Hand-over after the visit to the home-therapy brand (they sell online only)

They want an air-driven rehabilitation glove with a tabletop pump unit, for people whose left hand is weak after a stroke. It closes and opens the fingers at home, without a therapist. The kit also holds a hose, a practice ball and a strap for the sound hand, which triggers "mirror" exercises.

- 20,000 kits a year, at about 48 euro each ex works.
- One adult size: wrist about 72 x 56 mm, long fingers 64 mm round at the middle joint, 48 and 23 mm between their joints.
- In all, a long finger must curl by at least 160 degrees, the little finger by 130 and the thumb by 90.
- Users' hands are often stiff: 0.15 N m at every knuckle, closing and opening.
- One full close-and-open cycle in 15 s or less, with eight strength levels. All digits together, one alone, or following the sound hand.
- At most 200 g on the hand, and 1.4 kg for the kit without its charger.
- Pump unit within 200 x 180 x 90 mm, the hose's end fitting included. The hand may rest 1 m away.
- They already stock a charger: 13.5 V, 27 W, 5.5 x 2.1 mm barrel plug. Away from it, 2 h of exercise.
- The glove is rated for 1.5 bar, and no fault may push it higher. If power goes, the hand must go slack.
- The sound hand alone must be able to connect and release the hose, and it must not go in the wrong way round.

Returns eat their margin. On the glove they sell now, most are air leaks, fingers that come off the cloth, and units that rattle after the parcel was dropped. They want ours to survive a 1 m drop in its carton. Use is two half-hour sessions a day for a year, on damp skin.

Processes and suppliers are up to us.

**Design reasoning**

**What the hand asks for**

The hard line in the brief is 0.15 N m at every knuckle in both directions, with only 200 g on the hand. The pump, valves and battery therefore stay on the table, and only air goes to the glove.

An actuator on the back of a finger sits about 26 mm from the knuckle's axis: 11.5 above the cloth, and nearly 15 from the cloth's surface down to the joint. To give 0.15 N m it must push or pull 6 N, plus whatever the stretching cloth takes.

I consider air for closing and springs for opening. The springs would have to give 0.15 N m, and closing would lose the same amount. My weakest joint has 0.18 N m at full curl, so 0.03 would be left. Separate bladders for closing and opening would need ten tubes. One bellows chain per digit does both: pressure lengthens it and curls the finger, suction shortens it and straightens the finger. That takes five tubes.

**A chain tied to the cloth**

A single long bellows would arch away from the finger and bend nothing. So I split it into sections of five folds, 16 mm long, with a rigid ring every 24 mm fixed to the cloth. Index, middle and ring finger take six sections each, thumb and little finger five: 28 sections and 23 collars, with an inlet and a tip cap on each chain. The last two sections of each chain are blown in the 22 degree curve in which they sit.

The ring and middle finger's chains run about 20 mm apart at their closest folds, so the folds are 18 across, with roots of 10. The mean diameter of 14 gives 154 mm². At 135 kPa that is 21 N, and at 65 kPa of suction 10 N.

A long finger's 180 degrees, at a mean lever of some 24 mm, lengthens its chain by about 74 mm. The 25 folds between inlet and last joint share that, 3 mm each, so the pitch opens from 3.2 to 6.2. Half a fold is over 4 mm of wall and then has to span 3.1, so it isn't pulled flat.

At full curl I estimate that 13.7 N of push remains, and that the stretched backing pulls back with 9 N at 13 mm from the knuckle: 13.7 × 26 − 9 × 13 = 240 N mm. The joint axes of thumb and little finger are turned 35 degrees so that they close clear of their neighbours. That costs a factor of 0.82 and leaves 0.20 N m. The little finger's end joint is weakest, with levers of 22 and 9: (13.7 × 22 − 9 × 9) × 0.82 = 180 N mm. Opening gives 10 × 22 × 0.82 = 0.18 N m there.

The sections are blown from soft PVC, with walls of 0.6 at the roots and 0.3 at the crests. Their necks are glued by the outside, which the mould sizes, into tapered sockets in PC-ABS rings.

**Keeping fingers on the cloth**

The chain's push acts 11.5 above the cloth and tries to tip the tip cap over: 21 × 11.5 = 240 N mm. Stitches beside a bellows are awkward to sew and load the cloth along a line. Instead, a small plate with two 3 mm studs goes through punched holes from the inside and is cemented into each ring's sole. On the tip cap the studs sit in a tongue 6 mm behind the ring's middle, where the push lifts it, so the pair sees about 25 N, or 1.8 MPa in the studs. The inlet gets the same tongue and a ribbed heel under its tube.

The glove is neoprene, 2 mm on the hand and 3 mm on the fingers and cuff, die-cut and shaped on a last. The sleeves are cut smaller than the finger, and the stretch is what holds them. Index, middle and ring share their backings, sleeves and bands, which saves dies. Hook tape closes the cuff and straps.

**One pump for five fingers**

A pump for each digit would be simple to control, but at 230 g each, four more add 920 g and break the 1.4 kg limit. They would also weigh on the cost aim. One bought diaphragm pump of 10 L/min feeds a bank of five three-way valves. Four single valves choose pressure or suction.

Five curled chains hold up to 30 mL each, so a full closing takes some 0.35 L of free air with the hoses. At half the pump's free flow that is 4 s. Opening should take about as long.

Relief valves open at 140 kPa and −70 kPa, whatever the controller does. The digit valves vent when unpowered, so the hand goes slack.

**Fitting the unit under 90 mm**

Laid flat, the 114 x 66 power board would add 66 to a depth of 140, well over 180. So I stack: pump, valves and pack on the floor, the power board on pillars at 45.5, and the control board under the touch panel. The unit comes to 170 x 140 x 80.

Base, band and top shell are PC-ABS mouldings, and the volume pays for their moulds. Four screws from below pull the top onto towers of the base and trap the band. One tower stands off the pattern, so the top fits one way only. The panel is laser-cut acrylic, which needs no tool.

For the parcel drop, the pump sits in a rubber sleeve held by three screws, the pack lies under a steel clamp with foam, and the valve bank is screwed to a steel plate.

The pack is two 18650 cells, 7.4 V × 3.2 Ah = 23.7 Wh. On the charger, the pump and seven valves draw 1.9 A at 8.5 V, or 16 W. Logic takes 1.5 W and charging about 6 W, so some 3 W of the 27 remain for losses.

**Hoses, plug and wrist**

Five PVC tubes of 5 x 3 run from the inlets into a block on the back of the wrist, which grips them so that a tug on the hose doesn't reach the fingers. They go on as a flat ribbon, 1.25 m to the plug. The tightest tube, the thumb's, bends to R10. I expect kinking at about R7.5.

The plug has five O-ring nipples and two latches that one hand pinches. The latch tongues are 4.6 and 6 wide, so it can't go in reversed. One latch holds a switch, and the controller stops the pump when the plug comes out.

**Assembly and service**

Stud plates go through the flat panels before any seam is sewn. The straight part of each chain is glued up and leak-tested by itself, then pressed onto its studs, so most leaks are found before they cost a glove. The curved end follows ring by ring, and the finished chain is tested again. The unit is built upward from the base, with its leads plugged in from above. The link between the boards is 190 long, so the opened top can lie beside the unit. A worn glove is replaced at the plug.

**Check against the brief**

- Curl: the layout has room for 180, 150 and 100 degrees; that the air drives the fingers so far is to be tested.
- 0.15 N m: 0.18 closing and opening at the weakest joint, by estimate; to be tested.
- 15 s cycle: about 8 s by estimate; to be tested.
- Eight levels and three exercise modes: provided for, with keys and lamps for both; to be tested with the control program.
- Hand size: drawn to it; to be tried on hands.
- Mass: met by estimate, 175 g on the hand and 1.25 kg for the kit.
- Unit size: met, about 172 x 160 x 80 with switch and plug.
- Reach of 1 m: met, 1.25 m of hose.
- Charger: plug met; 27 W to be tested, as the margin is small.
- 2 h: 23.7 Wh at about 9 W is 2.6 h on new cells, and 2.1 h if a year's use costs them a fifth. That has the valves off while the pump rests. Digit valves kept on to hold the fingers add 1.9 W and leave 1.7 h, so they need a lower holding current. Cells of 2.5 Ah hold 18.5 Wh, just 2 h when new, and the year would take them below that. The larger ones cost a longer charge and a somewhat dearer pack; to be tested, on aged cells too.
- 1.5 bar: relief at 1.4 bar. Should that valve stick, the pump stops at 1.5 on 7.4 V, but at 8.5 V this isn't shown: measure it, or add a second relief valve; bursting and leakage to be tested.
- Slack without power: met, the digit valves vent when off.
- One-handed, keyed plug: keying met, a 6 mm tongue against a 5.2 mm slot; push and pinch to be tried by users.
- Carton drop, and a year's wear on damp skin: to be tested; the carton isn't drawn yet.
- 48 euro: not costed. The single pump, one collar mould, shared finger patterns and the untooled panel serve it.

Weak spots still open: no sleeve holds most of the first finger links, so on a finger that is blocked outright the chain arches off the knuckle, by about 23 mm at the top level. The 3 mm backing must hold that arch, or the first links need bands of their own. A long sleeve holds an estimated 9.5 N against 8.3 needed, which rests on a guessed friction; if damp skin gives less, the sleeve must be cut smaller. The folds should flatten at about 90 kPa of suction, against 70 at the relief valve. The power board's converter may run hot while charging and exercising together, and needs measuring on the first board; if it does, it needs more copper around it or a larger type. The silicone hoses in the unit bend to about R9 and could kink under suction if their wall comes in thin, so the order must set a least wall. Plasticiser from the soft PVC can craze PC-ABS: both grades must be chosen by ageing them together under load. The leads of the four single valves and the plug switch end in the same two-way plug, so they can be crossed; they need sockets that differ before release.

Jack and pump already have sockets that differ: with the same two-way plug on both, they could be crossed. That would put the charger's 13.5 V on the pump's output, in a closed unit with a lithium pack, and could start a fire. So the jack has the board's only five-way plug, with its two leads on the outer pins, 10 mm apart. It is too long for the other sockets of its 2.5 mm pitch and too thick for those of 2 mm, and in its own socket no other plug can reach both live pins.

design.py (build123d, millimetres) builds the pieces and their assembly, and ends with product, the parts list, where each made piece names the folder of its shop programs. Its other words: bodies: what moves as one, the first standing still; joins: how the copies of a body hold; joints: a tree, each at 0 in the pose drawn; cables: drawn only; order: each copy with the way it comes from, and how far; show: about six seconds of the product at work; stands: false if it is held, hung or bolted down; mounted: what a wall, door or bench holds; beside: lies by the product; slings: cloth or cord fast to two bodies; limbs: a latch, tab or flap that bends as part of its piece; yearly: how many are made in a year; spec: the ratings, loads, sizes and flows of such a product; drives: what moves each axis; tools: tool points with their payload. Part 1 of 3:

FILE: design.py
"""Pneumatic hand rehabilitation kit: one left glove with its pump unit, hose, mirror strap and ball."""
import math
from functools import cache
from typing import NamedTuple

from build123d import *


# ---------------------------------------------------------------- sizes: cloth
CLOTH = 2  # fabric-faced neoprene
CUFF_CLOTH = FINGER_CLOTH = 3  # cuff, finger backings and sleeves
TAPE = 1  # edge binding and hook tape
TAPE_W = 7
THREAD_D, STITCH = 0.6, 2
GRIP = 0.1  # the stretched cloth presses this far into the hand
HEM_Z, WAIST_Z = 60, 117  # the glove's lower edge, and the seam where it flares out over the hand
BLOCK, BLOCK_X, BLOCK_Z = (68, 40, 14), 17, 72  # the wrist block, on the back of the wrist


class Side(NamedTuple):
    """One flat side of the last that the glove's body is shaped on."""
    facing: float  # degrees from the back of the hand toward the little finger
    at_hem: float  # from the arm's axis
    at_waist: float
    flare: float  # per mm above the waist
    wrist_r: float  # corner to the next side, below and above the waist
    hand_r: float


SIDES = {
    "thumb": Side(-62, 29.5, 29.5, 0.24, 20, 20),
    "back": Side(0, 30, 30, -0.1, 30, 20),
    "little": Side(28, 36, 49.5, 0.16, 12, 7),
    "edge": Side(112, 35.5, 60, 0.47, 26, 26),
    "pad": Side(150, 32, 41.5, 0, 30, 30),
    "palm": Side(180, 30, 30, -0.16, 19, 16),
    "ball": Side(230, 38, 38, 0.14, 13, 10),
}
# Cut edges, as (x, z) seen from the palm
HEEL_EDGE = [(-62, 168), (-46, 162), (-37, 152), (-14, 139), (8, 132), (32, 127), (56, 130), (70, 138), (90, 152)]
WEB_EDGE = [(-62, 158), (-44, 154), (-28, 158), (-16, 166), (-8, 173)]
FINGER_EDGE = [(0, 186), (21, 192), (49, 193), (69, 180), (84, 163)]
LITTLE_EDGE = (100, 150)
KNUCKLE_EDGE = [(-12, 155), (-2, 152), (27, 153), (45, 140), (60, 136), (71, 131), (77, 128)]
KNUCKLE_CORNER = (91, 150)
CUFF_TOP = [(-60, WAIST_Z), (-24, WAIST_Z), (34, 124), (80, 124)]
CUFF_END_Y, CUFF_END_R = 20, 22
CUFF_SEAM_ENDS = [(43, HEM_Z), (33, WAIST_Z)]  # its two rows of stitches pass under the palm strap here
# Palm strap, as (across, z) seen square to the pad of the hand
STRAP_LOWER = [(-25, 167), (-13, 149), (0, 134), (12, 120), (23, 102), (29, 82), (31, 68)]
STRAP_UPPER = [(51, 68), (52, 82), (52, 98), (47, 118), (35, 136), (20, 150), (3, 164), (-14, 177)]
STRAP_TIP = (41, 60)
STRAP_AT, STRAP_FACING, STRAP_FOLD_R = (28, -37, 122), (-0.1, -1, 0.4), 22
STRAP_PATCH_AT, PATCH = (42, 80), (10, 20)
# Web pad: two rolls, each from the strap to the thumb's web, as (x, z)
PAD_ROLLS = [((35, 146), (-9, 178)), ((25, 137), (-23, 171))]
ROLL_R, ROLL_ARC = 5.5, 150
WEB_AT, WEB_TURN, WEB_W, WEB_R = (-15, 4, 178), 30, 11, 9
TAB_W, TAB_Z = 19, 122

# ---------------------------------------------------------------- sizes: bellows chains
RING_D, RING_L = 17, 8
FLUTES, FLUTE_W, FLUTE_DEEP = 36, 0.6, 0.3
FOOT_W, FOOT_WALL, FOOT_L = 12, 1.8, 6.5  # a collar's pedestal narrows to this length on the cloth
HEEL_L, HEEL_RIB = 10, (1.3, 5.5)  # the inlet's sole runs back under its tube
INLET_R, RIB_R = 0.9, 0.4  # inside corners of the inlet: half the wall between walls, a quarter at the heel rib's root
STUD_D, STUD_PITCH, STUD_PLAY, STUD_LEAD = 3, 6, 0.1, 0.3  # two studs pass through punched, heat-sealed holes and are cemented in each sole
STUD_PLATE, STUD_PLATE_R, SQUEEZE = (11.5, 7.5, 1.2), 3, 0.4  # their plate lies under the cloth and squeezes it against the sole
STUD_L = FINGER_CLOTH * (1 - SQUEEZE) + FOOT_WALL
STUD_EDGE = 2 * STUD_D  # from a hole's centre to the nearest edge or seam, at least
SOLE_W, TONGUE_L, TONGUE_STUD = 13, 5.5, 6  # the soles of inlet and tip cap run on under the folds, and have their studs there, where the chain's push lifts them
GUSSET_X, GUSSET = 5.6, (1.4, 5)  # two brace the inlet's tongue
RISE = 11.5  # the chain's axis above the cloth
FOLDS, FOLD_PITCH, FOLD_D, ROOT_D = 5, 3.2, 18, 10
ROOT_R, CREST_R, FOLD_WALLS = 0.4, 0.9, (0.6, 0.3)  # a blown wall is thickest at the roots
PARISON_D, PARISON_WALL = 9.5, 2.6  # a plain tube, one pitch of which has the volume of one fold
NECK_D, NECK_L, NECK_SCRAP = 14, 3.3, 6  # the necks are blown longer and trimmed
NECK_BORE = 12.1  # left as blown, 11.2 to 13: a ring holds the neck by its outside alone
STUB_L, STUB_R = 2.6, 0.6  # a curved section's necks lean in the mould, which forms their square ends
SPOUT_D, SPOUT_Y, SPOUT_SPAN = 6, 1.5, 30  # the air passes by two spouts, both pinched to size on one long blow pin
SEAT_D, SEAT_END_D = NECK_D + 0.2, NECK_D - 0.2  # the tapered socket centres the neck's end and leaves room for adhesive
AIR_D, RING_WEB, RING_WALL = 10, 1.2, 1.2
BELLOWS_L = FOLDS * FOLD_PITCH
CHAIN_PITCH = BELLOWS_L + RING_L
CURL = 22  # each of a chain's last two sections is blown in the curve in which it sits
CURL_R = BELLOWS_L / math.radians(CURL)
BACKING_R = 8  # where the backing turns under those sections
CAP_WALL, CAP_CROWN = 2, 1.2
TUBE_D = 5  # PVC tube of 3 bore
BARB_D, BARB_BORE, BARB_L = 3.8, 2, 7
RIDGE_H, RIDGE_L, RIDGE_TIP_D, STOP_L = 0.3, 2.5, 3, 1  # a barb's ridge, and the shoulder that the tube stops on
DRAFT = 1


class Digit(NamedTuple):
    """Lengths run along the digit from the middle of its inlet."""
    side: str
    x: float  # the inlet on that side
    z: float
    lean: float  # from upright, toward the little finger
    straight: int  # sections before the two curved ones
    joints: tuple
    spans: tuple  # the section that lies over each joint
    ranges: tuple
    slit: float  # the sleeve's cross slit, or on the thumb its lower edge
    r: float  # half the finger's width
    sleeve_r: float  # inside the sleeve as cut: the finger stretches it by the difference
    taper: float  # the sleeve closes in by this angle
    panel_from: float
    skew: float = 0  # its joints' axes, turned about the digit so that it closes clear of its neighbour


DIGITS = {
    "Thumb": Digit("thumb", -31, 123, -18, 3, (39, 82), (1, 3), (40, 60), 54, 11.5, 9.5, 5, 16, -35),
    "Index": Digit("back", -6, 141, 14, 4, (39, 87, 110), (1, 3, 4), (60, 75, 45), 87, 10, 8, 2, 30),
    "Middle": Digit("back", 22.5, 143, 17.5, 4, (39, 87, 110), (1, 3, 4), (60, 75, 45), 87, 10, 8, 2, 30),
    "Ring": Digit("back", 38, 129, 22, 4, (39, 87, 110), (1, 3, 4), (60, 75, 45), 87, 10, 8, 2, 30, 3),
    "Little": Digit("little", 63, 120, 28, 3, (31, 66, 85), (1, 2, 3), (55, 60, 35), 80, 9.5, 7, 0, 30, 35),
}
LONG = ("Index", "Middle", "Ring")
FINGERS = (*LONG, "Little")
JOINT_NAMES = {2: ("MCP", "IP"), 3: ("MCP", "PIP", "DIP")}
BAND_H, SLIT_H = 16, 2
SHOULDER = 15  # the sleeve's sides lean in toward the backing by this angle
LIP = 0.6  # the backing's seam allowance round the sleeve's tip
SIDE_SEAM = (0.4, 2)  # its zigzag, from the widest line of the sleeve toward the palm
EDGE_SEAM = (0.6, 2.2)  # a backing's zigzag, from its edge
OVERCAST = {"Thumb": (-1, 40, 53), "Little": (1, 40, 70)}  # the glove's two outer edges: side, start and end

# ---------------------------------------------------------------- sizes: the wearer's hand
# Sections of forearm and palm: height at x = 0, slope along x, and ten points (x, y) from the thumb's side round over the back
HAND_ROWS = [
    (0, 0, [(-37, -6), (-29, 13), (-14, 26), (0, 29), (15, 27), (36, 8), (29, -16), (12, -27), (-5, -29), (-23, -23)]),
    (55, 0, [(-35, -8), (-27, 10), (-14, 25), (-1, 28), (12, 27), (36, 8), (27, -17), (11, -27), (-5, -28), (-23, -24)]),
    (88, 0, [(-35, -10), (-26, 10), (-14, 25), (6, 29), (30, 27), (52, 12), (41, -15), (20, -27), (-2, -29), (-23, -25)]),
    (117, 0, [(-33, -10), (-25, 10), (-14, 25), (16, 29), (48, 27), (66, 14), (56, -12), (30, -27), (2, -28), (-23, -25)]),
    (140, -0.05, [(-37, -8), (-31, 10), (-18, 23), (20, 27), (56, 26), (76, 13), (64, -9), (38, -21), (5, -23), (-29, -21)]),
    (158, -0.12, [(-41, -4), (-34, 8), (-18, 19), (22, 25), (60, 26), (81, 13), (70, -4), (42, -13), (10, -17), (-25, -16)]),
    (176, -0.23, [(-13, 7), (-12, 15), (-4, 22), (27, 24), (62, 25), (83, 12), (72, -2), (47, -7), (21, -9), (-3, -5)]),
    (191, -0.33, [(-5, 9), (-4, 15), (2, 20), (30, 22), (62, 23), (82, 12), (73, 1), (50, -2), (25, -4), (3, 0)]),
    (198, -0.37, [(3, 10), (4, 13), (8, 16), (32, 17), (60, 17), (76, 12), (70, 7), (50, 5), (27, 4), (8, 6)]),
]
JOINT_GAP, FINGERTIP = 0.2, 4  # the middle of the fingertip lies this far behind the tip cap
FAR = 400
UP = (Align.CENTER, Align.CENTER, Align.MIN)


# ---------------------------------------------------------------- cloth helpers
def side_plane(name, upper, lift=0):
    """The outside of the glove's body on that side, above or below the waist."""
    side = SIDES[name]
    a = math.radians(side.facing)
    flare = side.flare if upper else (side.at_waist - side.at_hem) / (WAIST_Z - HEM_Z)
    return Plane((side.at_waist * math.sin(a), side.at_waist * math.cos(a), WAIST_Z), z_dir=(math.sin(a), math.cos(a), -flare)).offset(lift)


def on_plane(plane, x, z):
    n, o = plane.z_dir, plane.origin
    return Vector(x, o.Y - (n.X * (x - o.X) + n.Z * (z - o.Z)) / n.Y, z)


def corner(a, b, radius):
    """Centre and direction of the round corner between two planes."""
    along, cos = a.z_dir.cross(b.z_dir).normalized(), a.z_dir.dot(b.z_dir)
    ha, hb = a.z_dir.dot(a.origin) - radius, b.z_dir.dot(b.origin) - radius
    centre = (a.z_dir * (ha - hb * cos) + b.z_dir * (hb - ha * cos)) / (1 - cos * cos)
    return centre + along * (a.origin - centre).dot(along), along


def draped(planes, radii):
    """The faces of a cloth laid over planes that meet in round corners: flat, roll, flat, and so on."""
    flats, rolls = [Face.make_rect(FAR, FAR, p) for p in planes], []
    for k, radius in enumerate(radii):
        a, b = planes[k:k + 2]
        centre, along = corner(a, b, radius)
        start = centre - along * FAR / 2
        arc = Edge.make_three_point_arc(*(start + n * radius for n in (a.z_dir, (a.z_dir + b.z_dir).normalized(), b.z_dir)))
        rolls.append(-Face.extrude(arc, along * FAR))
        flats[k] = flats[k].split(Plane(centre, z_dir=along.cross(a.z_dir)), Keep.BOTTOM)
        flats[k + 1] = flats[k + 1].split(Plane(centre, z_dir=along.cross(b.z_dir)), Keep.TOP)
    return [face for pair in zip(flats, rolls) for face in pair] + flats[-1:]


def body_faces(first, last, upper, lift):
    """The last's faces from the flat of one side round to the flat of another."""
    names = list(SIDES) * 2
    start = names.index(first)
    names = names[start:names.index(last, start + 1) + 1]
    return draped([side_plane(n, upper, lift) for n in names], [(SIDES[n].hand_r if upper else SIDES[n].wrist_r) + lift for n in names[:-1]])


def cutter(*runs, plane=Plane.XZ):
    """The room inside a cut line. Each run is a point or a list of points on a curve; straight cuts join them."""
    runs = [run if isinstance(run, list) else [run] for run in runs]
    with BuildPart() as room:
        with BuildSketch(plane):
            with BuildLine():
                for run, after in zip(runs, runs[1:] + runs[:1]):
                    if len(run) > 1:
                        Spline(*run)
                    Line(run[-1], after[0])
            make_face()
        extrude(amount=FAR / 2, both=True)
    return room.part


def skin(faces, keep):
    return Shell([face for whole in faces if (left := whole & keep) for face in left.faces()])


def cut_cloth(faces, keep, thickness):
    """A cloth panel: the faces, cut to the room keep and given their thickness outward."""
    with BuildPart() as panel:
        add(Solid.thicken(skin(faces, keep), thickness))
    return panel.part


def moved(points, dz):
    return [(x, z + dz) for x, z in points]


def layer(z0, z1):
    return cutter((-FAR, z0), (FAR, z0), (FAR, z1), (-FAR, z1))


# ---------------------------------------------------------------- the glove's body
def make_wrist_wrap():
    """Goes round the wrist; its two ends meet under the cuff. Two punched holes let a driver reach the wrist block's upper screws"""
    holes = [Pos(BLOCK_X + x, 0, BLOCK_Z + z) * Cylinder(DRIVER_D / 2, FAR, rotation=(-90, 0, 0), align=UP) for x, z in BLOCK_SCREWS if z > 0]
    return cut_cloth(body_faces("ball", "ball", False, -CLOTH)[1:-1] + wrap_end(), layer(HEM_Z, WAIST_Z) - holes, CLOTH)


def wrap_end():
    flat = body_faces("palm", "thumb", False, -CLOTH)[2]
    return [flat.split(Plane(flat.center(), z_dir=Vector(0, 0, 1).cross(flat.normal_at())), Keep.TOP)]


def wrist_binding_room(low=0, high=TAPE_W):
    return layer(HEM_Z + low, HEM_Z + high) & Pos(BLOCK_X - BLOCK[0] / 2 - TAPE, CUFF_END_Y - TAPE_W, 0) * Box(FAR, FAR, FAR, align=(Align.MAX, Align.MIN, Align.MIN))


def make_wrist_binding():
    return cut_cloth(body_faces("thumb", "back", False, 0), wrist_binding_room(), TAPE)


def finger_roots():
    """The slots in the back of the hand that the four finger backings are sewn into, along their ends and sides."""
    return [digit_frame(name) * Pos(0, 0, d.panel_from) * Box(2 * d.r, 20, FAR / 4, align=UP) for name, d in DIGITS.items() if name != "Thumb"]


def make_hand_back():
    room = cutter(WEB_EDGE, FINGER_EDGE, LITTLE_EDGE, (LITTLE_EDGE[0], WAIST_Z), (WEB_EDGE[0][0], WAIST_Z))
    holes = [digit_frame(name) * hole for name, d in DIGITS.items() for hole in stud_holes(d, [0])]
    return cut_cloth(body_faces("ball", "edge", True, -CLOTH)[2:-1], room - finger_roots() - holes, CLOTH)


def make_heel():
    room = cutter(HEEL_EDGE, (HEEL_EDGE[-1][0], WAIST_Z), (HEEL_EDGE[0][0], WAIST_Z))
    return cut_cloth(body_faces("little", "thumb", True, -CLOTH)[2:-1], room, CLOTH)


def make_heel_binding():
    return cut_cloth(body_faces("little", "thumb", True, 0)[2:-1], cutter(HEEL_EDGE, moved(HEEL_EDGE, -TAPE_W)[::-1]), TAPE)


def cuff_room(inset=0):
    """The cuff's outline, drawn in by inset along its edges and its round end."""
    front = cutter(*moved(CUFF_TOP, -inset), (CUFF_TOP[-1][0], HEM_Z + inset), (CUFF_TOP[0][0], HEM_Z + inset))
    with BuildPart() as beyond:
        with BuildSketch(Plane.YZ):
            with Locations((CUFF_END_Y, (HEM_Z + WAIST_Z) / 2)):
                Rectangle(2 * CUFF_END_R, FAR)
                with Locations((-CUFF_END_R - TAPE_W, 0)):
                    RectangleRounded(2 * (CUFF_END_R + TAPE_W - inset), WAIST_Z - HEM_Z - 2 * inset + 1, CUFF_END_R - inset, mode=Mode.SUBTRACT)
        extrude(amount=-FAR)
    return front - beyond.part


def make_cuff():
    return cut_cloth(body_faces("little", "back", False, 0)[2:-2], cuff_room(), CUFF_CLOTH)


def make_cuff_binding():
    """One tape along the upper edge, round the end and back along the lower edge."""
    return cut_cloth(body_faces("little", "back", False, CUFF_CLOTH)[2:-2], cuff_room() - cuff_room(TAPE_W), TAPE)


def make_knuckle_panel():
    """The orange back of the hand, from which the four finger backings go on."""
    holes = [digit_frame(name) * hole for name in FINGERS for hole in stud_holes(DIGITS[name], [1])]
    room = cutter(KNUCKLE_EDGE, KNUCKLE_CORNER, FINGER_EDGE[::-1], WEB_EDGE[-1]) - finger_roots() - holes
    return cut_cloth(draped([side_plane(n, True) for n in ("back", "little")], [SIDES["back"].hand_r]), room, CLOTH)


# ---------------------------------------------------------------- palm strap and web pad
STRAP_PLANE = Plane(STRAP_AT, z_dir=STRAP_FACING)
STRAP_VIEW = Plane.XZ.rotated((0, 0, 180 - SIDES["pad"].facing))
STRAP_LIFT = CUFF_CLOTH + TAPE


def make_palm_strap():
    faces = draped([STRAP_PLANE, *(side_plane(n, False, STRAP_LIFT) for n in ("pad", "edge"))], [STRAP_FOLD_R, SIDES["edge"].wrist_r + STRAP_LIFT])
    return cut_cloth(faces, cutter(STRAP_LOWER + [STRAP_TIP] + STRAP_UPPER, plane=STRAP_VIEW), CLOTH)


def make_hook_patch(size):
    with BuildPart() as patch:
        with BuildSketch():
            RectangleRounded(*size, 3)
        extrude(amount=TAPE)
    return patch.part


def upright(plane, origin):
    return Plane(origin, x_dir=Vector(0, 0, 1).cross(plane.z_dir), z_dir=plane.z_dir).location


def strap_patch_place():
    plane = side_plane("edge", False, CUFF_CLOTH)
    return upright(plane, plane.intersect(Axis(STRAP_VIEW.from_local_coords(STRAP_PATCH_AT), STRAP_VIEW.z_dir)))


def roll_place(k):
    start, end = (on_plane(STRAP_PLANE.offset(CLOTH), *p) for p in PAD_ROLLS[k])
    return Plane(start, x_dir=end - start, z_dir=STRAP_PLANE.z_dir).location, (end - start).length


def make_pad_roll(k):
    length, half = roll_place(k)[1], math.radians(ROLL_ARC / 2)
    sunk = ROLL_R * math.cos(half) + 0.2
    arc = Edge.make_three_point_arc(*((0, ROLL_R * math.sin(a), ROLL_R * math.cos(a) - sunk) for a in (half, 0, -half)))
    room = cutter((0, -2), [(length - 12, -2), (length - 4, 1), (length, ROLL_R - sunk)], (length, 20), (0, 20))
    return cut_cloth([-Face.extrude(arc, (length + 1, 0, 0))], room, CLOTH)


def tab_plane(lift=0):
    """Touches the corner between the thumb's side and the back of the hand."""
    a, b = side_plane("thumb", True), side_plane("back", True)
    centre, along = corner(a, b, SIDES["thumb"].hand_r)
    normal = (a.z_dir + b.z_dir).normalized()
    origin = centre + normal * (SIDES["thumb"].hand_r + lift - 0.2)
    along *= math.copysign(1, along.Z)
    return Plane(origin + along * (TAB_Z - origin.Z) / along.Z, x_dir=along.cross(normal), z_dir=normal)


def make_web_strap():
    """From under the pad through the thumb's web to the back of the hand, where it ends as a tab."""
    back, top = tab_plane(TAPE), Plane(WEB_AT, z_dir=(-0.25, 0, 1))
    place, half = Pos(WEB_AT) * Rot(0, -14, WEB_TURN), TAB_W / 2
    web = place * Box(WEB_W, 80, 24)
    necks = sorted(tuple(back.to_local_coords(back.intersect(Axis((place * Pos(side * WEB_W / 2, 0, -11)).position, place.y_axis.direction))))[:2] for side in (-1, 1))
    tab = cutter(necks[0], [(-half, half), (-0.7 * half, 0.3 * half), (0, 0), (0.7 * half, 0.3 * half), (half, half)], necks[1], plane=back)
    return cut_cloth(draped([back, top, STRAP_PLANE.offset(-CLOTH)], [WEB_R, WEB_R]), web + tab.split(back.offset(-5)), CLOTH)


# ---------------------------------------------------------------- digits
def digit_frame(name):
    """On the backing under the inlet: Z along the digit, Y out of its back, X the axis of its joints."""
    d = DIGITS[name]
    plane = side_plane(d.side, True, CLOTH)
    origin = on_plane(plane, d.x, d.z)
    along = on_plane(plane, d.x + math.tan(math.radians(d.lean)), d.z + 1) - origin
    return Plane(origin, x_dir=plane.z_dir.cross(along), z_dir=along).location


def curled(share):
    return Pos(0, -CURL_R, 0) * Rot(CURL * share, 0, 0) * Pos(0, CURL_R, 0)


def station(d, k):
    """The middle of ring k in its digit's frame: 0 is the inlet, the last is the tip cap."""
    place = Pos(0, RISE, min(k, d.straight) * CHAIN_PITCH)
    for _ in range(k - d.straight):
        place *= Pos(0, 0, RING_L / 2) * curled(1) * Pos(0, 0, RING_L / 2)
    return place


def stud_place(d, k):
    """On the cloth's outside, between the studs of ring k, with Z out of the cloth."""
    return station(d, k) * (INLET_STUDS if k == 0 else CAP_STUDS if k == d.straight + 2 else COLLAR_STUDS)


def stud_holes(d, rings):
    return [stud_place(d, k) * Pos(*p) * Cylinder(STUD_D / 2, 3 * FINGER_CLOTH) for k in rings for p in STUDS]


def backing_planes(d, depth):
    """Under the straight part of the chain, its last collar and its tip cap, at that depth in the backing."""
    return [Plane(station(d, k) * Pos(0, -RISE - depth, 0) * Rot(-90, 0, 0)) for k in range(d.straight, d.straight + 3)]


def cut_backing(d, room):
    return cut_cloth(draped(backing_planes(d, FINGER_CLOTH), [BACKING_R] * 2), room - stud_holes(d, range(1, d.straight + 3)), FINGER_CLOTH)


def backing_seam(d, joint):
    """Where the backing over that joint begins."""
    return d.spans[joint] * CHAIN_PITCH + STUD_EDGE if joint else d.panel_from


def backing_strip(d, joint):
    start, end = backing_seam(d, joint), backing_seam(d, joint + 1)
    return cut_backing(d, cutter((-d.r, start), (d.r, start), (d.r, end), (-d.r, end)))


def sleeve_axis(d):
    """The middle of the finger at the sleeve's slit, on a line through its second joint that closes in toward the tip."""
    return Pos(0, -CLOTH - d.r, d.joints[1]) * Rot(-d.taper, 0, 0) * Pos(0, 0, d.slit - d.joints[1])


def sleeve_wall(d, lift=0):
    """A roll round the finger, and two flat shoulders that run up to the backing."""
    r, start = d.sleeve_r + lift, sleeve_axis(d) * Pos(0, 0, -FAR / 2)
    mark = lambda side, up: (start * Rot(0, 0, side * SHOULDER) * Pos(side * r, up)).position
    edges = [Edge.make_line(mark(-1, 2 * d.r), mark(-1, 0)), Edge.make_three_point_arc(mark(-1, 0), (start * Pos(0, -r)).position, mark(1, 0)), Edge.make_line(mark(1, 0), mark(1, 2 * d.r))]
    return [-Face.extrude(edge, start.z_axis.direction * FAR) for edge in edges]


def under_backing(d, depth):
    """The room in front of the backing's inner face, reaching depth into it."""
    planes = backing_planes(d, FINGER_CLOTH - depth)
    top, far = planes[0].origin.Y, planes[-1].origin - planes[-1].y_dir * FAR / 10
    turns = [tuple(corner(a, b, 0)[0])[1:] for a, b in zip(planes, planes[1:])]
    with BuildPart() as room:
        with BuildSketch(Plane.YZ) as side:
            Polygon((top, 0), *turns, (far.Y, far.Z), (far.Y, 0), align=None)
            fillet(side.vertices().sort_by(Axis.Y)[2:4], BACKING_R + depth)
        extrude(amount=FAR / 8, both=True)
    return room.part


def make_root_backing(name):
    """Over the knuckle and the first link."""
    return backing_strip(DIGITS[name], 0)


def make_middle_backing(name):
    return backing_strip(DIGITS[name], 1)


def make_tip_backing(name):
    d = DIGITS[name]
    r = d.sleeve_r + FINGER_CLOTH + LIP
    with BuildPart() as room:
        with BuildSketch(Plane(sleeve_axis(d))):
            with BuildLine():
                ThreePointArc((-r, 0), (0, -r), (r, 0))
                Polyline((r, 0), (d.r, 0.7 * d.r), (d.r, 2 * d.r), (-d.r, 2 * d.r), (-d.r, 0.7 * d.r), (-r, 0))
            make_face()
        extrude(amount=FAR / 4, both=True)
    return cut_backing(d, room.part & layer(backing_seam(d, -1), FAR))


def make_sleeve(name):
    """Sewn to the backing along both sides and round the tip, and drawn as cut, before the finger stretches it."""
    d = DIGITS[name]
    return cut_cloth(sleeve_wall(d), under_backing(d, GRIP) & sleeve_axis(d) * layer(0, FAR / 4), FINGER_CLOTH)


def make_finger_band(name):
    """The sleeve's lower part, under the cross slit."""
    d = DIGITS[name]
    r, side = d.sleeve_r + 1, 0.8 * d.sleeve_r
    room = cutter((-r, 0), [(-r, -0.45 * BAND_H), (-0.7 * r, -0.83 * BAND_H), (0, -BAND_H), (0.7 * r, -0.83 * BAND_H), (r, -0.45 * BAND_H)], (r, 0))
    slit = cutter((-side, 1), [(-side, 0), (0, -SLIT_H), (side, 0)], (side, 1)).split(Plane.XZ, Keep.TOP)
    return cut_cloth(sleeve_wall(d), sleeve_axis(d) * (room - slit) & under_backing(d, GRIP), FINGER_CLOTH)


# ---------------------------------------------------------------- bellows chain
STUDS = [(side * STUD_PITCH / 2, 0) for side in (-1, 1)]
COLLAR_STUDS = Pos(0, -RISE, 0) * Rot(-90, 0, 0)
INLET_STUDS, CAP_STUDS = Pos(0, -CLOTH, TONGUE_STUD) * COLLAR_STUDS, Pos(0, 0, -TONGUE_STUD) * COLLAR_STUDS


def fold_profile(inside):
    """The arcs of one section's roots and crests, outside or inside, each as three points (radius, length). Straight flanks join them; the first and last arc run into the necks."""
    root_wall, crest_wall = FOLD_WALLS if inside else (0, 0)
    low, high = ROOT_R + root_wall, CREST_R - crest_wall
    neck, crest = (NECK_BORE if inside else NECK_D) / 2 + low, FOLD_D / 2 - CREST_R
    centres = [neck, *[ROOT_D / 2 + ROOT_R] * (FOLDS - 1), neck]
    turns = [math.atan2(crest - root, FOLD_PITCH / 2) + math.asin((low + high) / math.hypot(crest - root, FOLD_PITCH / 2)) for root in centres]
    arc = lambda x, z, r, a, b: [(x + r * math.cos(t), z + abs(r) * math.sin(t)) for t in (a, (a + b) / 2, b)]
    roots = [arc(centres[k], k * FOLD_PITCH, -low, -turns[k] * (k > 0), turns[k] * (k < FOLDS)) for k in range(FOLDS + 1)]
    crests = [arc(crest, (k + 0.5) * FOLD_PITCH, high, -turns[k], turns[k + 1]) for k in range(FOLDS)]
    return [each for pair in zip(roots, crests) for each in pair] + roots[-1:]


def fold_body(curved, inside=False):
    """As blown, before its ends are trimmed. A curved section lies about its middle; its roots and crests keep their shape, and the flanks take the bend."""
    arcs, wall = fold_profile(inside), FOLD_WALLS[0] if inside else 0
    neck = arcs[0][0][0]
    flanks = lambda runs: [(a[-1], b[0]) for a, b in zip(runs, runs[1:])]
    with BuildPart() as body:
        if curved:
            r = STUB_R - wall / 2
            nose = [(neck - r + r * math.cos(a), STUB_L - wall - r + r * math.sin(a)) for a in (0, math.pi / 4, math.pi / 2)]
            rows = [(0, [(x, -z) for x, z in nose[::-1]]), *enumerate(arcs), (2 * FOLDS, [(x, BELLOWS_L + z) for x, z in nose])]
            place = lambda k: curled((k / FOLDS - 1) / 2) * Pos(0, 0, -k * FOLD_PITCH / 2) * Rot(0, 0, 90)
            rounds = [place(k) * Face.revolve(Edge.make_three_point_arc(*((x, 0, z) for x, z in arc)), 360, Axis.Z) for k, arc in rows]
            hoops = [[Wire.make_circle(x, Plane(place(k) * Pos(0, 0, z))) for x, z in arc[::2]] for k, arc in rows]
            add(Solid(Shell([Face(hoops[0][0]), *rounds, *(Shell.make_loft(pair).face() for pair in flanks(hoops)), Face(hoops[-1][-1])])))
            with Locations((0, SPOUT_Y)):
                Cylinder(SPOUT_D / 2 - wall, SPOUT_SPAN)
        else:
            start, end = -NECK_L - NECK_SCRAP, BELLOWS_L + NECK_L + NECK_SCRAP
            with BuildSketch(Plane.XZ):
                with BuildLine():
                    Polyline(arcs[-1][-1], (neck, end), (0, end), (0, start), (neck, start), arcs[0][0])
                    for flank in flanks(arcs):
                        Line(*flank)
                    for arc in arcs:
                        ThreePointArc(*arc)
                make_face()
            revolve()
    return body.part


def trims(curved):
    """Where the two ends are cut off, with Z out of the section."""
    middle = 0 if curved else BELLOWS_L / 2
    half = (curled(0.5) * Pos(0, NECK_D / 2 - STUB_R, STUB_L + 0.05)).position.Z if curved else middle + NECK_L
    return [Plane((0, 0, middle + side * half), z_dir=(0, 0, side)) for side in (-1, 1)]


@cache
def make_bellows(curved=False):
    outside, inside = fold_body(curved), fold_body(curved, inside=True)
    with BuildPart() as bellows:
        add(outside)
        add(inside, mode=Mode.SUBTRACT)
        for end in trims(curved):
            split(bisect_by=end, keep=Keep.BOTTOM)
    return bellows.part


def ring_outline(rise, foot, fluted=True):
    with BuildSketch() as outline:
        Circle(RING_D / 2)
        if fluted:
            with PolarLocations(RING_D / 2 - FLUTE_DEEP, FLUTES):
                Polygon((0, 0), (2 * FLUTE_DEEP, -FLUTE_W), (2 * FLUTE_DEEP, FLUTE_W), align=None, mode=Mode.SUBTRACT)
        Rectangle(foot, rise, align=(Align.CENTER, Align.MAX))
    return outline.sketch


def ring_body(rise, foot, z0, z1):
    """The fluted ring on its pedestal, with draft from z0 to z1."""
    outline = ring_outline(rise, foot)
    narrow = scale(outline, 1 - 2 * abs(z1 - z0) * math.tan(math.radians(0.8 * DRAFT)) / RING_D, about=(0, 0, 0), mode=Mode.PRIVATE)
    with BuildPart() as ring:
        loft([Pos(0, 0, z0) * outline, Pos(0, 0, z1) * narrow], ruled=True)
    return ring.part


def foot_core(rise, z0, z1):
    """Cores out a pedestal, between its sole and the ring."""
    with BuildPart() as core:
        for z, less in ((z0, 0), (z1, abs(z1 - z0) * math.tan(math.radians(DRAFT)))):
            with BuildSketch(Plane.XY.offset(z)):
                Rectangle(FOOT_W - 2 * (RING_WALL + less), rise - FOOT_WALL - less, align=(Align.CENTER, Align.MAX))
                Circle(SEAT_D / 2 + RING_WALL + less, mode=Mode.SUBTRACT)
        loft(ruled=True)
    return core.part


def rounded_pocket(core, radius):
    """A core that is open at the top, with its floor and corners rounded."""
    with BuildPart() as pocket:
        add(core)
        fillet(pocket.edges() - pocket.edges().group_by(Axis.Z)[-1], radius)
    return pocket.part


def sole(rise, *edge):
    """A plate under a pedestal. Its edge is (x, z) on one side; it thins from its first z to its last, as the pedestal does."""
    (_, z0), (_, z1) = edge[0], edge[-1]
    less = abs(z1 - z0) * math.tan(math.radians(0.8 * DRAFT))
    lift = less * rise / (RING_D / 2)
    with BuildPart() as plate:
        with BuildSketch(Plane.YZ):
            Polygon((-rise, z0), (FOOT_WALL - rise, z0), (FOOT_WALL - rise - 0.7 * less, z1), (lift - rise, z1), align=None)
        extrude(amount=RING_D, both=True)
        with BuildSketch(Plane.XZ):
            Polygon(*edge, *((-x, z) for x, z in edge[::-1]), align=None)
        extrude(amount=2 * rise, both=True, mode=Mode.INTERSECT)
    return plate.part


def sole_rib(rise, x, size, z0, z1):
    """Stands on a sole, against the ring at z0, and runs out at z1."""
    wide, high = size
    with BuildPart() as rib:
        for z, less, top in ((z0, 0, high), (z1, 0.15, 0.5)):
            with BuildSketch(Plane.XY.offset(z)):
                with Locations((x, 1 - rise)):
                    Rectangle(wide - less, top + FOOT_WALL - 1, align=(Align.CENTER, Align.MIN))
        loft(ruled=True)
    return rib.part


def stud_seats(place):
    """The two holes through a sole, each with its lead-in."""
    r, deep = (STUD_D + STUD_PLAY) / 2, FOOT_WALL + 0.2
    with BuildPart() as hole:
        with BuildSketch(Plane.XZ):
            Polygon((0, -0.1), (r + STUD_LEAD + 0.1, -0.1), (r, STUD_LEAD), (r, deep), (0, deep), align=None)
        revolve()
    return [place * Pos(*p) * hole.part for p in STUDS]


@cache
def make_stud_plate():
    """Its studs stand on z = 0; the face toward the hand is smooth, with a round rim"""
    with BuildPart() as plate:
        with BuildSketch():
            RectangleRounded(*STUD_PLATE[:2], STUD_PLATE_R)
        extrude(amount=-STUD_PLATE[2])
        fillet(plate.edges().group_by(Axis.Z)[0], 0.8)
        with Locations(STUDS):
            Cylinder(STUD_D / 2, STUD_L, align=UP)
        chamfer(plate.edges().group_by(Axis.Z)[-1], STUD_LEAD)
    return plate.part


def ridged_barb(d, length, stop_d):
    """On z = 0: a shoulder, a stem, and a ridge with a lead-in"""
    with BuildPart() as spigot:
        with BuildSketch(Plane.XZ):
            Polygon((0, 0), (stop_d / 2, 0), (stop_d / 2 - 0.1, STOP_L), (d / 2, STOP_L + 0.1), (d / 2, length - RIDGE_L - 0.1), (d / 2 + RIDGE_H, length - RIDGE_L), (RIDGE_TIP_D / 2, length), (0, length), align=None)
        revolve()
    return spigot.part


def neck_seat(bore, through):
    """Half of the air way, and the socket for a bellows' neck. Polyurethane adhesive bonds the neck's outside, which its mould sizes; its bore touches nothing"""
    top, floor = RING_L / 2, RING_WEB / 2
    with BuildPart() as room:
        with BuildSketch(Plane.XZ):
            Polygon((0, -through), (bore / 2, -through), (bore / 2 + 0.05, floor), (SEAT_END_D / 2, floor), (SEAT_END_D / 2 + 0.03, (floor + top) / 2), (SEAT_D / 2, top - 0.4), (SEAT_D / 2 + 0.3, top), (SEAT_D / 2 + 0.3, top + 1), (0, top + 1), align=None)
        revolve()
    return room.part


@cache
def make_collar():
    face = RING_L / 2
    ring, cores, holes = ring_body(RISE, FOOT_W, 0, face), [neck_seat(AIR_D, 0), foot_core(RISE, face, 0)], stud_seats(COLLAR_STUDS)
    with BuildPart() as collar:
        add(ring)
        add(cores, mode=Mode.SUBTRACT)
        with BuildSketch(Plane.YZ):
            Polygon((-RING_D / 2, face), (-RISE, face), (-RISE, FOOT_L / 2), align=None)
        extrude(amount=FOOT_W, both=True, mode=Mode.SUBTRACT)
        mirror(about=Plane.XY)
        add(holes, mode=Mode.SUBTRACT)
    return collar.part


def blended_heel(plate, rise, back):
    """The inlet's heel and its rib, blended into the pedestal's back wall and into each other."""
    rib = sole_rib(rise, 0, HEEL_RIB, back, back - HEEL_L + 1)
    with BuildPart() as heel:
        add(plate)
        with Locations((0, -rise, back)):
            Box(FOOT_W, rise, CAP_WALL, align=(Align.CENTER, Align.MIN, Align.MIN))
        fillet(heel.edges().sort_by_distance((0, FOOT_WALL - rise, back))[0], INLET_R)
        bare = heel.part
        add(rib)
        fillet([edge for edge in heel.edges() if rib.is_inside(edge @ 0.5) and bare.is_inside(edge @ 0.5)], RIB_R)
        split(bisect_by=Plane.XY.offset(back), keep=Keep.BOTTOM)
    return heel.part


@cache
def make_inlet():
    """Stands on the black cloth, one layer lower than the collars. Its ribbed heel and the studs in its tongue keep it upright under the chain's push."""
    rise, back = RISE + CLOTH, -RING_L / 2
    ring, spigot = ring_body(rise, FOOT_W, back, -back), Pos(0, 0, back) * Rot(180, 0, 0) * ridged_barb(BARB_D, BARB_L, TUBE_D)
    tongue, plate = (sole(rise, (SOLE_W / 2, back), (SOLE_W / 2 - 0.2, end - math.copysign(1, end)), (SOLE_W / 2 - 1.2, end)) for end in (TONGUE_L - back, back - HEEL_L))
    chamber, pocket = neck_seat(NECK_BORE, RING_L / 2 - CAP_WALL), foot_core(rise, -back, back + CAP_WALL)
    cores = [rounded_end(chamber, INLET_R, False), rounded_pocket(pocket, INLET_R), *stud_seats(INLET_STUDS)]
    heel, gussets = blended_heel(plate, rise, back), [sole_rib(rise, side * GUSSET_X, GUSSET, back, TONGUE_L - back - 1) for side in (-1, 1)]
    with BuildPart() as inlet:
        add([ring, spigot, tongue, heel, *gussets])
        add(cores, mode=Mode.SUBTRACT)
        with Locations((0, 0, back - BARB_L)):
            Cone(BARB_BORE / 2 - 0.15, BARB_BORE / 2, BARB_L + CAP_WALL, align=UP, mode=Mode.SUBTRACT)
    return inlet.part


@cache
def make_tip_cap():
    """A ring closed by a crowned plate that stands on the backing's tip. Its sole reaches back, and keeps it upright under the chain's push."""
    face = RING_L / 2
    front, tail = face - CAP_WALL, -face - TONGUE_L
    ring, tongue = ring_body(RISE, FOOT_W, front, -face), sole(RISE, (SOLE_W / 2, front), (SOLE_W / 2 - 0.2, tail + 1), (SOLE_W / 2 - 1.2, tail))
    cores = [Rot(180, 0, 0) * neck_seat(NECK_BORE, front), foot_core(RISE, -face, front), *stud_seats(CAP_STUDS)]
    with BuildPart() as cap:
        with BuildSketch(Plane.XY.offset(front)):
            Circle(RING_D / 2 + 0.2)
            Polygon((-RING_D / 2 - 0.2, 0), (-RING_D / 2 + 0.6, -RISE - 0.05), (RING_D / 2 - 0.6, -RISE - 0.05), (RING_D / 2 + 0.2, 0), align=None)
        extrude(amount=CAP_WALL + CAP_CROWN, taper=DRAFT)
        with BuildSketch(Plane.YZ):
            with BuildLine():
                ThreePointArc((RING_D / 2 + 1, face - 0.8), (-2, face + CAP_CROWN - 0.1), (-RISE - 1, face - 0.4))
                Polyline((-RISE - 1, face - 0.4), (-RISE - 1, RING_L), (RING_D / 2 + 1, RING_L), (RING_D / 2 + 1, face - 0.8))
            make_face()
        extrude(amount=RING_D, both=True, mode=Mode.SUBTRACT)
        add([ring, tongue])
        add(cores, mode=Mode.SUBTRACT)
    return cap.part


# ---------------------------------------------------------------- the wearer's hand, whose joints are the pivots
def knuckles(d):
    """Centre and radius of each joint of a digit, and of its tip."""
    base = [(Vector(0, -2 * CLOTH - d.r - 0.8, d.joints[0]), d.r + 0.8), (Vector(0, -CLOTH - d.r, d.joints[1]), d.r + GRIP)]
    tip = (station(d, d.straight + 2) * Pos(0, -RISE - CLOTH, -RING_L / 2)).position.Z - FINGERTIP
    for z in (*d.joints[2:], tip):
        pad = Vector(0, -CLOTH - 2 * d.r + (z - d.joints[1]) * math.tan(math.radians(d.taper)), z)
        r = min((back.origin - pad).dot(back.z_dir) / (1 + back.z_dir.Y) for back in backing_planes(d, CLOTH))
        base.append((pad + (0, r, 0), r + GRIP))
    return base


def limb(a, ra, b, rb, socket=False):
    """A ball at a, a ball at b or the socket for one, and the cone that joins them."""
    length = (b - a).length
    lean = math.asin((ra - rb) / length)
    low, high = (ra * math.cos(lean), ra * math.sin(lean)), (rb * math.cos(lean), length + rb * math.sin(lean))
    with BuildPart() as link:
        with BuildSketch(Plane.XZ):
            with BuildLine():
                RadiusArc((0, -ra), low, -ra)
                Line(low, high)
                RadiusArc(high, (0, length + rb), -rb)
                Line((0, length + rb), (0, -ra))
            make_face()
            if socket:
                with Locations((0, length)):
                    Circle(rb + JOINT_GAP, mode=Mode.SUBTRACT)
        revolve()
    return Plane(a, x_dir=(1, 0, 0), z_dir=b - a).location * link.part


def make_phalanx(name, k):
    marks = knuckles(DIGITS[name])
    (a, ra), (b, rb) = marks[k:k + 2]
    link = limb(a, ra, b, rb, socket=k + 2 < len(marks))
    with BuildPart() as phalanx:
        add(link)
    return phalanx.part


def even(rows, count):
    """Rows at even steps of their first number, on curves that pass through the given ones and never overshoot them."""
    rates = [[(v - u) / (b[0] - a[0]) for u, v in zip(a, b)] for a, b in zip(rows, rows[1:])]
    slopes = [rates[0], *([2 * p * q / (p + q) if p * q > 0 else 0 for p, q in zip(a, b)] for a, b in zip(rates, rates[1:])), rates[-1]]
    for i in range(count):
        at = rows[0][0] + (rows[-1][0] - rows[0][0]) * i / (count - 1)
        k = max(j for j in range(len(rows) - 1) if rows[j][0] <= at)
        h = rows[k + 1][0] - rows[k][0]
        t = (at - rows[k][0]) / h
        yield [(1 + 2 * t) * (1 - t) ** 2 * a + t * (1 - t) ** 2 * h * p + t * t * (3 - 2 * t) * b + t * t * (t - 1) * h * q for a, b, p, q in zip(rows[k], rows[k + 1], slopes[k], slopes[k + 1])]


def make_hand():
    sections = []
    for z, slope, *flat in even([(z, slope, *(v for p in points for v in p)) for z, slope, points in HAND_ROWS], 34):
        points = [(x, y, z + slope * x) for x, y in zip(flat[::2], flat[1::2])]
        sections.append(Wire([Edge.make_spline(points, periodic=True, parameters=list(range(len(points) + 1)))]))
    sockets = [digit_frame(name) * limb(a, ra + JOINT_GAP, b, rb + JOINT_GAP) for name, d in DIGITS.items() for (a, ra), (b, rb) in [knuckles(d)[:2]]]
    with BuildPart() as hand:
        add(Solid.make_loft(sections))
        for name, upper in (("back", False), ("palm", False), ("back", True), ("little", True)):
            split(bisect_by=side_plane(name, upper, GRIP - CLOTH), keep=Keep.BOTTOM)
        add(sockets, mode=Mode.SUBTRACT)
    return hand.part


# ---------------------------------------------------------------- sizes: wrist block, plug and socket
BLOCK_R, BLOCK_WALL, BLOCK_PITCH = 4, 1.8, 9
BLOCK_SCREWS, BLOCK_SEAT = [(x, y) for x in (-27, 27) for y in (-13, 13)], 4.5
DRIVER_D, BLOCK_GRIP_D = 5, 4.4
BLOCK_TACKS, TACK_L, TACK_D = [(-17, 6), (-6, 6), (-17, -13), (7, -13)], 4, 1.3  # bar tacks through pairs of holes in the base's floor
PORT_PITCH = 8
PORTS = [(k - 2) * PORT_PITCH for k in range(5)]
PORT_D, PORT_DEEP, PORT_MOUTH, PORT_LEAD = 6.4, 8, 7.4, 18  # squeezes an O-ring 4 x 1.5 by 18%, after a lead-in that is wider than the ring
NIPPLE_D, NIPPLE_L, SEAL_ID, SEAL_CORD, SEAL_GROOVE, SEAL_AT = 6.1, 7.6, 4, 1.5, 2.1, 4.8  # the rings are fitted with silicone grease
SOCKET, SOCKET_X, SOCKET_Z = (55, 11, 10), -10, 15.2
SOCKET_EAR_X, SOCKET_EAR_Z, SOCKET_EAR_T, SOCKET_SEAT_Z = 32, 7.5, 2.6, 16.5
SHUT_OFF = 4  # the sides of the ears' screw slots lean as the mould's halves must where they shut on each other
LATCH_X, LATCH_T, LATCH_H, LATCH_BARB = 23.5, 2.2, (4.6, 6), 0.8  # the unequal tongues key the plug
LATCH_W = 9  # outside the socket both arms are this wide, so that a pinch of 3.6 N frees them
LATCH_PLAY, LATCH_NOSE, LATCH_LEAD = 0.3, 2.9, 0.8  # latch tips and slot mouths are both chamfered
LATCH_TIP = SOCKET[2] + LATCH_PLAY + LATCH_NOSE
PLUG, PLUG_WALL, PLUG_WEB, PLUG_RIB, PLUG_RIBS = (41.4, 12, 20), 1.8, 2.5, 1.4, (-4, -7, -10, -13, -16)
HOSE_D, HOSE_BARB_D, HOSE_BARB_BORE, HOSE_BARB_L = 4, 3.5, 1.6, 6  # silicone tube 4 x 2.5 of 60 Shore A inside the unit

# ---------------------------------------------------------------- sizes: pump unit
UNIT_L, UNIT_W, UNIT_H, UNIT_R = 170, 140, 80, 34
UNIT = Pos(-188, 105, 0) * Rot(0, 0, -35)
WALL, FOOT_H, SHELL_DRAFT = 2.2, 3, 1.5
BAND_Z = (24, 65)
SEAM_IN, LAP, LAP_H, LAP_PLAY = 0.7, 1.05, 2, 0.15
BASE_EDGE_R, TOP_EDGE_R, TOP_SLOPE, RIM_LAND = 5, 4, 12, 1.2
FLOOR_Z = FOOT_H + WALL
PANEL_T, PANEL_IN, PANEL_PLAY, DECK_T = 2, 8.5, 0.35, 2
DECK_Z = UNIT_H - PANEL_T - DECK_T
KEYS = [(-58, -33), (-41, -39), (-23, -39), (-6, -33), (-32, -15), (12, -37), (29, -39), (46, -37)]  # mode, plus, minus, run, power, three programmes
FINGER_KEYS = [(64, -12), (54, 19), (34, 34), (17, 30), (2, 21)]
ELECTRODE_D = 9
DISPLAY_AT, DISPLAY = (-36, 32), (50.3, 19, 8)
LAMP, LAMP_PLAY = (5, 2), 0.4  # diffused rectangular lamps, 8 high, which stand up into the deck close under the panel
LEVEL_R, LEVEL_STEP, LEVEL_Y = 60, 6.8, 9  # the level bar is an arc under the display

LEVEL_LEDS = [(DISPLAY_AT[0] + LEVEL_R * math.sin(a), LEVEL_Y + LEVEL_R * (1 - math.cos(a)), math.degrees(a)) for a in (math.radians(LEVEL_STEP * (k - 3.5)) for k in range(8))]
BATTERY_LEDS = [(DISPLAY_AT[0] + 4 * (k - 2), 46, 270) for k in range(5)]
MODE_LEDS = [(DISPLAY_AT[0] + 12 * (k - 1), 18, 0) for k in range(3)]
CHARGE_LED = (-17, -13, 0)
LIT_KEYS = KEYS[4:] + FINGER_KEYS  # each has a lamp inside its spring
SWITCH_Y, JACK_Y, PORT_Z = -16, 13, 15.5
SWITCH_D, JACK_D = 12, 8  # M12 and M8 bushes
# All that follows lies inside the unit
TOWERS, TOWER_Z = [(-52, -56), (52, -56), (-52, 56), (48, 56)], 62  # one stands off the pattern, so that the top seats one way only
FEET = [(x, y) for x in (-66, 66) for y in (-42, 42)]
VENTS = [(side * (74 - 4 * k), -25) for side in (-1, 1) for k in range(4)]
BOSS_D, PILOT_D, PILOT_L, CLEAR_D = 6, 2.3, 9, 3.3
BOARD_T = 1.6
CONTROL_BOARD, CONTROL_Y, CONTROL_Z = (146, 98), 1.5, 69.8
CONTROL_SCREWS, CONTROL_SCREW_L = [(-67, -18), (-67, 36), (61, -29), (58, 38)], 8  # 6.4 in the boss; the tip stays 0.6 off the hole's floor
DECK_SKIN = 1.2  # between the floors of the top's screw holes and the panel
POWER_BOARD, POWER_AT, POWER_Z = (114, 66), (-4, -16), 45.5
POWER_SCREWS, PILLAR_D, PILLAR_Z = [(-55.5, -22), (29.5, -44), (13, 11), (47, 11)], 8, 36  # hollow pillars of the base carry the power board
PAD = (26, 14, 2)
VALVE, LINE_Y, LINK_L, LINK_BORE, TEE_ARM = (28, 15, 16), -2, 15, 2.5, 3
LINE_Z = [FLOOR_Z + PAD[2] + VALVE[2] / 2 + k * (VALVE[2] + PAD[2]) for k in range(2)]  # suction below, pressure above
MOTOR_D, MOTOR_L, PUMP_Y, PUMP_Z = 32, 45, 34, sum(LINE_Z) / 2
CRANK_X, HEAD_X, PUMP_H = (-75, -48), (-77, -57), 34
TEE_X = HEAD_X[1] + LINK_L + TEE_ARM
VALVE_X, BREATHER_Y = TEE_X + TEE_ARM + LINK_L + VALVE[0] / 2, LINE_Y - TEE_ARM - LINK_L - VALVE[0] / 2
JOINER_X = VALVE_X + VALVE[0] / 2 + LINK_L + TEE_ARM
SLEEVE_X, SLEEVE_L, SLEEVE_BORE, SLEEVE_WALL = -29, 34, 30.5, 3
EAR_Y, EAR_T, EAR_W, EAR_RIB, EAR_WASHER = 25.5, 4, 14, 9.6, 12
EARS = [(-9, -EAR_Y), (-9, EAR_Y), (9, EAR_Y)]  # a pair at the pump's centre of mass, and a third against pitching
PUMP_SEAT_Z = PUMP_Z + 0.35 * EAR_T  # each washer head seats on its boss and squeezes the rubber ear by 15%
BANK_X, BANK_Y, BANK_Z, BANK, BANK_PITCH, BANK_FIRST = 8.5, -19, 19.5, (75, 14, 10), 11, -23
SENSOR_AT, SENSOR_H, RELIEF_X, VACUUM_X = (41, -38), 5, 41.5, 31.5
SENSOR, NOZZLE_D, NOZZLE_BORE = (7, 7, 2), 3, 1  # the XGZP6859D's case and its plain nozzle
SENSOR_HOSE_BORE = 2  # silicone 4 x 2 of 60 Shore A: on the nozzle it grips with 510 kPa, against 140 at most inside
CLIP_D, CLIP_W, CLIP_T, CLIP_EAR = 4, 2.5, 0.4, 3  # a spring band clip holds it there, spread over the swollen hose
CLIP_FITTED_D = round(math.sqrt(HOSE_D ** 2 - SENSOR_HOSE_BORE ** 2 + NOZZLE_D ** 2) - 0.2, 1)
PLATE_T, PLATE, PLATE_R, PLATE_Y = 1, (76, 26), 2, -24
PLATE_Z = BANK_Z - BANK[2] / 2 - PLATE_T
PLATE_SCREWS, BANK_SCREWS = [(BANK_X + x, -32) for x in (-26, 26)], [(BANK_X + x, BANK_Y) for x in (-15, 15)]
BATTERY, BATTERY_AT = (68, 19, 38), (37, 37.5)
CLAMP_X, CLAMP_W, CLAMP_Z, CLAMP_SCREW_Y, CLAMP_FOOT, CLAMP_R = 26, 14, 26, 17.5, 22.5, 1
CLAMP_HALF, CLAMP_TOP = BATTERY[1] / 2 + 0.5, FLOOR_Z + BATTERY[2] + 0.7 * PAD[2]
DETECT, DETECT_POSTS, DETECT_POST = (13.3, 6.5, 5.3), (-4.15, 4.15), (2.6, 4)
DETECT_BUTTON = 0.9  # as the plug holds it: pressed in by 1.5, where it trips at 0.8 and bottoms at 2.1
TAGS, TAG_L, MOTOR_TAGS = (-2, 2), 1.5, ((0, 12), (-12, 0))  # solder tags


class Header(NamedTuple):
    """A keyed wire-to-board socket. turn: 0 at the power board's front edge, 90 at its right edge, and so on."""
    x: float
    y: float
    turn: float
    pins: int
    series: str
    blank: tuple = ()  # pins that take no lead


HEADER_SIZES = {"PH": (2, 6), "XH": (2.5, 7)}  # JST: pitch and height
HEADERS = {
    "jack": Header(48.5, -9, 90, 5, "XH", (2, 3, 4)),  # the only five-way plug: too long for the other XH sockets and too thick for the PH ones, and no other plug reaches both live pins of its own
    "switch": Header(48.5, -24, 90, 4, "XH", (2, 3)),  # the only four-way plug; its live pins lie too far apart for a shorter one to reach both
    "battery": Header(34, 12, 180, 3, "XH"),
    "pump": Header(2.5, 12, 180, 2, "XH"),
    "suction": Header(VALVE_X - 8, 12, 180, 2, "PH"),
    "pressure": Header(VALVE_X, 12, 180, 2, "PH"),
    "intake": Header(-56.5, -41.5, 270, 2, "PH"),
    "exhaust": Header(-56.5, -33.5, 270, 2, "PH"),
    "bank": Header(-1, -44.5, 0, 10, "PH"),
    "plug": Header(20, -44.5, 0, 2, "PH"),
    "link": Header(-32, -44.5, 0, 12, "PH"),
    "control": Header(-32, -26, 0, 12, "PH"),  # under the control board
}

# ---------------------------------------------------------------- sizes: ball and mirror strap
BALL_D, BALL_WALL, SPIKE_H, SPIKE_D, SPIKE_TIP, SPIKE_RINGS = 56, 2, 7, 5.5, 0.6, 12
BALL_BAND = 8  # degrees without spikes, along the seam round its middle
SPIKE_STEP = (180 - BALL_BAND) / SPIKE_RINGS
BALL_AT, BALL_Z = (-130, -85), (BALL_D / 2 + SPIKE_H) * math.cos(math.radians(SPIKE_STEP / 2)) + SPIKE_TIP * math.sin(math.radians(SPIKE_STEP / 2))
MIRROR = Pos(-240, -90, 0) * Rot(0, 0, -8)
MIRROR_L, MIRROR_W, MIRROR_H, MIRROR_TIP, MIRROR_R = 102, 40, 14, 14, 3
MIRROR_TAPE, CROSS_X, CROSS_W = 4, MIRROR_L / 2 - 26, 5
BUTTON_X, BUTTON, BUTTON_CAP = 24, (28, 7), (18, 0.6)  # its cap lies sunk in a rim, so that only a fingertip clicks it through the cloth
DOWN = (Align.CENTER, Align.CENTER, Align.MAX)


# ---------------------------------------------------------------- moulding helpers
def post(d, z0, z1, draft=0.6):
    """A round boss, or the pin that cores one: d across at z1, widening toward its root at z0."""
    root = d / 2 + abs(z1 - z0) * math.tan(math.radians(draft))
    with BuildPart() as boss:
        with BuildSketch(Plane.XZ):
            Polygon((0, z0), (root, z0), (d / 2, z1), (0, z1), align=None)
        revolve()
    return boss.part


def pilot(d, mouth, floor):
    """The hole for a thread-forming screw, with its lead-in."""
    way = math.copysign(1, floor - mouth)
    with BuildPart() as hole:
        with BuildSketch(Plane.XZ):
            Polygon((0, mouth), (d / 2 + 0.4, mouth), (d / 2 + 0.04, mouth + 0.4 * way), (d / 2 + 0.04 - 0.009 * abs(floor - mouth), floor), (0, floor), align=None)
        revolve()
    return hole.part


def slab(length, width, r, z0, z1, draft):
    """A rounded block that narrows from z0 to z1."""
    less = abs(z1 - z0) * math.tan(math.radians(draft))
    with BuildPart() as block:
        for z, inset in ((z0, 0), (z1, less)):
            with BuildSketch(Plane.XY.offset(z)):
                RectangleRounded(length - 2 * inset, width - 2 * inset, r - inset) if r else Rectangle(length - 2 * inset, width - 2 * inset)
        loft(ruled=True)
    return block.part


def rounded_end(block, radius, top):
    with BuildPart() as rounded:
        add(block)
        fillet(rounded.edges().group_by(Axis.Z)[-1 if top else 0], radius)
    return rounded.part


def at(points, shape):
    return [Pos(*p) * shape for p in points]


# ---------------------------------------------------------------- wrist block
BLOCK_PLACE = Plane((BLOCK_X, SIDES["back"].at_hem, BLOCK_Z), x_dir=(1, 0, 0), z_dir=(0, 1, 0)).location
BLOCK_LANES = [(k - 2) * BLOCK_PITCH for k in range(5)]


def block_half(top):
    """A tray from the parting face, with five notches in each wall, and a rib whose narrower notches grip the tubes."""
    length, width, high = BLOCK
    mid, face = high / 2, high if top else 0
    floor = face + (-BLOCK_WALL if top else BLOCK_WALL)
    outside = rounded_end(slab(length, width, BLOCK_R, mid, face, SHELL_DRAFT), 2.5 if top else 1, top)
    room = slab(length - 2 * BLOCK_WALL, width - 2 * BLOCK_WALL, BLOCK_R - BLOCK_WALL, mid, floor, SHELL_DRAFT)
    rib = slab(5 * BLOCK_PITCH + 2, 1.3, 0, floor, mid, DRAFT)
    with BuildPart() as tray:
        add(outside)
        add(room, mode=Mode.SUBTRACT)
        with BuildSketch(Plane.XZ):
            with Locations([(x, mid) for x in BLOCK_LANES]):
                Circle(TUBE_D / 2)
        extrude(amount=width, both=True, mode=Mode.SUBTRACT)
        add(rib)
        with BuildSketch(Plane.XZ):
            with Locations([(x, mid) for x in BLOCK_LANES]):
                Circle(BLOCK_GRIP_D / 2)
        extrude(amount=BLOCK_WALL, both=True, mode=Mode.SUBTRACT)
    return tray.part


def make_block_base():
    """Sewn to the wrist wrap before the tubes and the cover go on."""
    mid, seat = BLOCK[2] / 2, BLOCK_SEAT
    tray, cups = block_half(False), at(BLOCK_SCREWS, post(7.4, 1, mid))
    holes = at(BLOCK_SCREWS, post(4.6, 0, seat)) + at(BLOCK_SCREWS, post(2.5, seat, mid)) + at(BLOCK_SCREWS, post(4.8, mid, mid - 0.8))
    holes += at([(x + side * TACK_L / 2, y) for x, y in BLOCK_TACKS for side in (-1, 1)], post(TACK_D, BLOCK_WALL, 0, 2))
    with BuildPart() as base:
        add([tray, *cups])
        add(holes, mode=Mode.SUBTRACT)
    return base.part


def make_block_cover():
    """Its four bosses enter the base's cups and locate it."""
    nose, floor = BLOCK[2] / 2 - 0.8, BLOCK[2] - BLOCK_WALL
    tray, bosses, holes = block_half(True), at(BLOCK_SCREWS, post(4.6, floor, nose)), at(BLOCK_SCREWS, pilot(1.7, nose, floor + 0.3))
    with BuildPart() as cover:
        add([tray, *bosses])
        add(holes, mode=Mode.SUBTRACT)
    return cover.part


# ---------------------------------------------------------------- plug and socket: Z runs into the unit from the socket's face
FRONT_Y = -UNIT_W / 2 + SEAM_IN - 0.3
SOCKET_PLACE = Plane((SOCKET_X, FRONT_Y, SOCKET_Z), x_dir=(1, 0, 0), z_dir=(0, 1, 0)).location


def barb(d, length):
    """A plain hose spigot on z = 0, larger than the tube's bore, with a lead-in. The bought parts' ridges are left off"""
    with BuildPart() as spigot:
        with BuildSketch(Plane.XZ):
            Polygon((0, 0), (d / 2 + 0.08, 0), (d / 2, length - 0.6), (d / 2 - 0.25, length), (0, length), align=None)
        revolve()
    return spigot.part
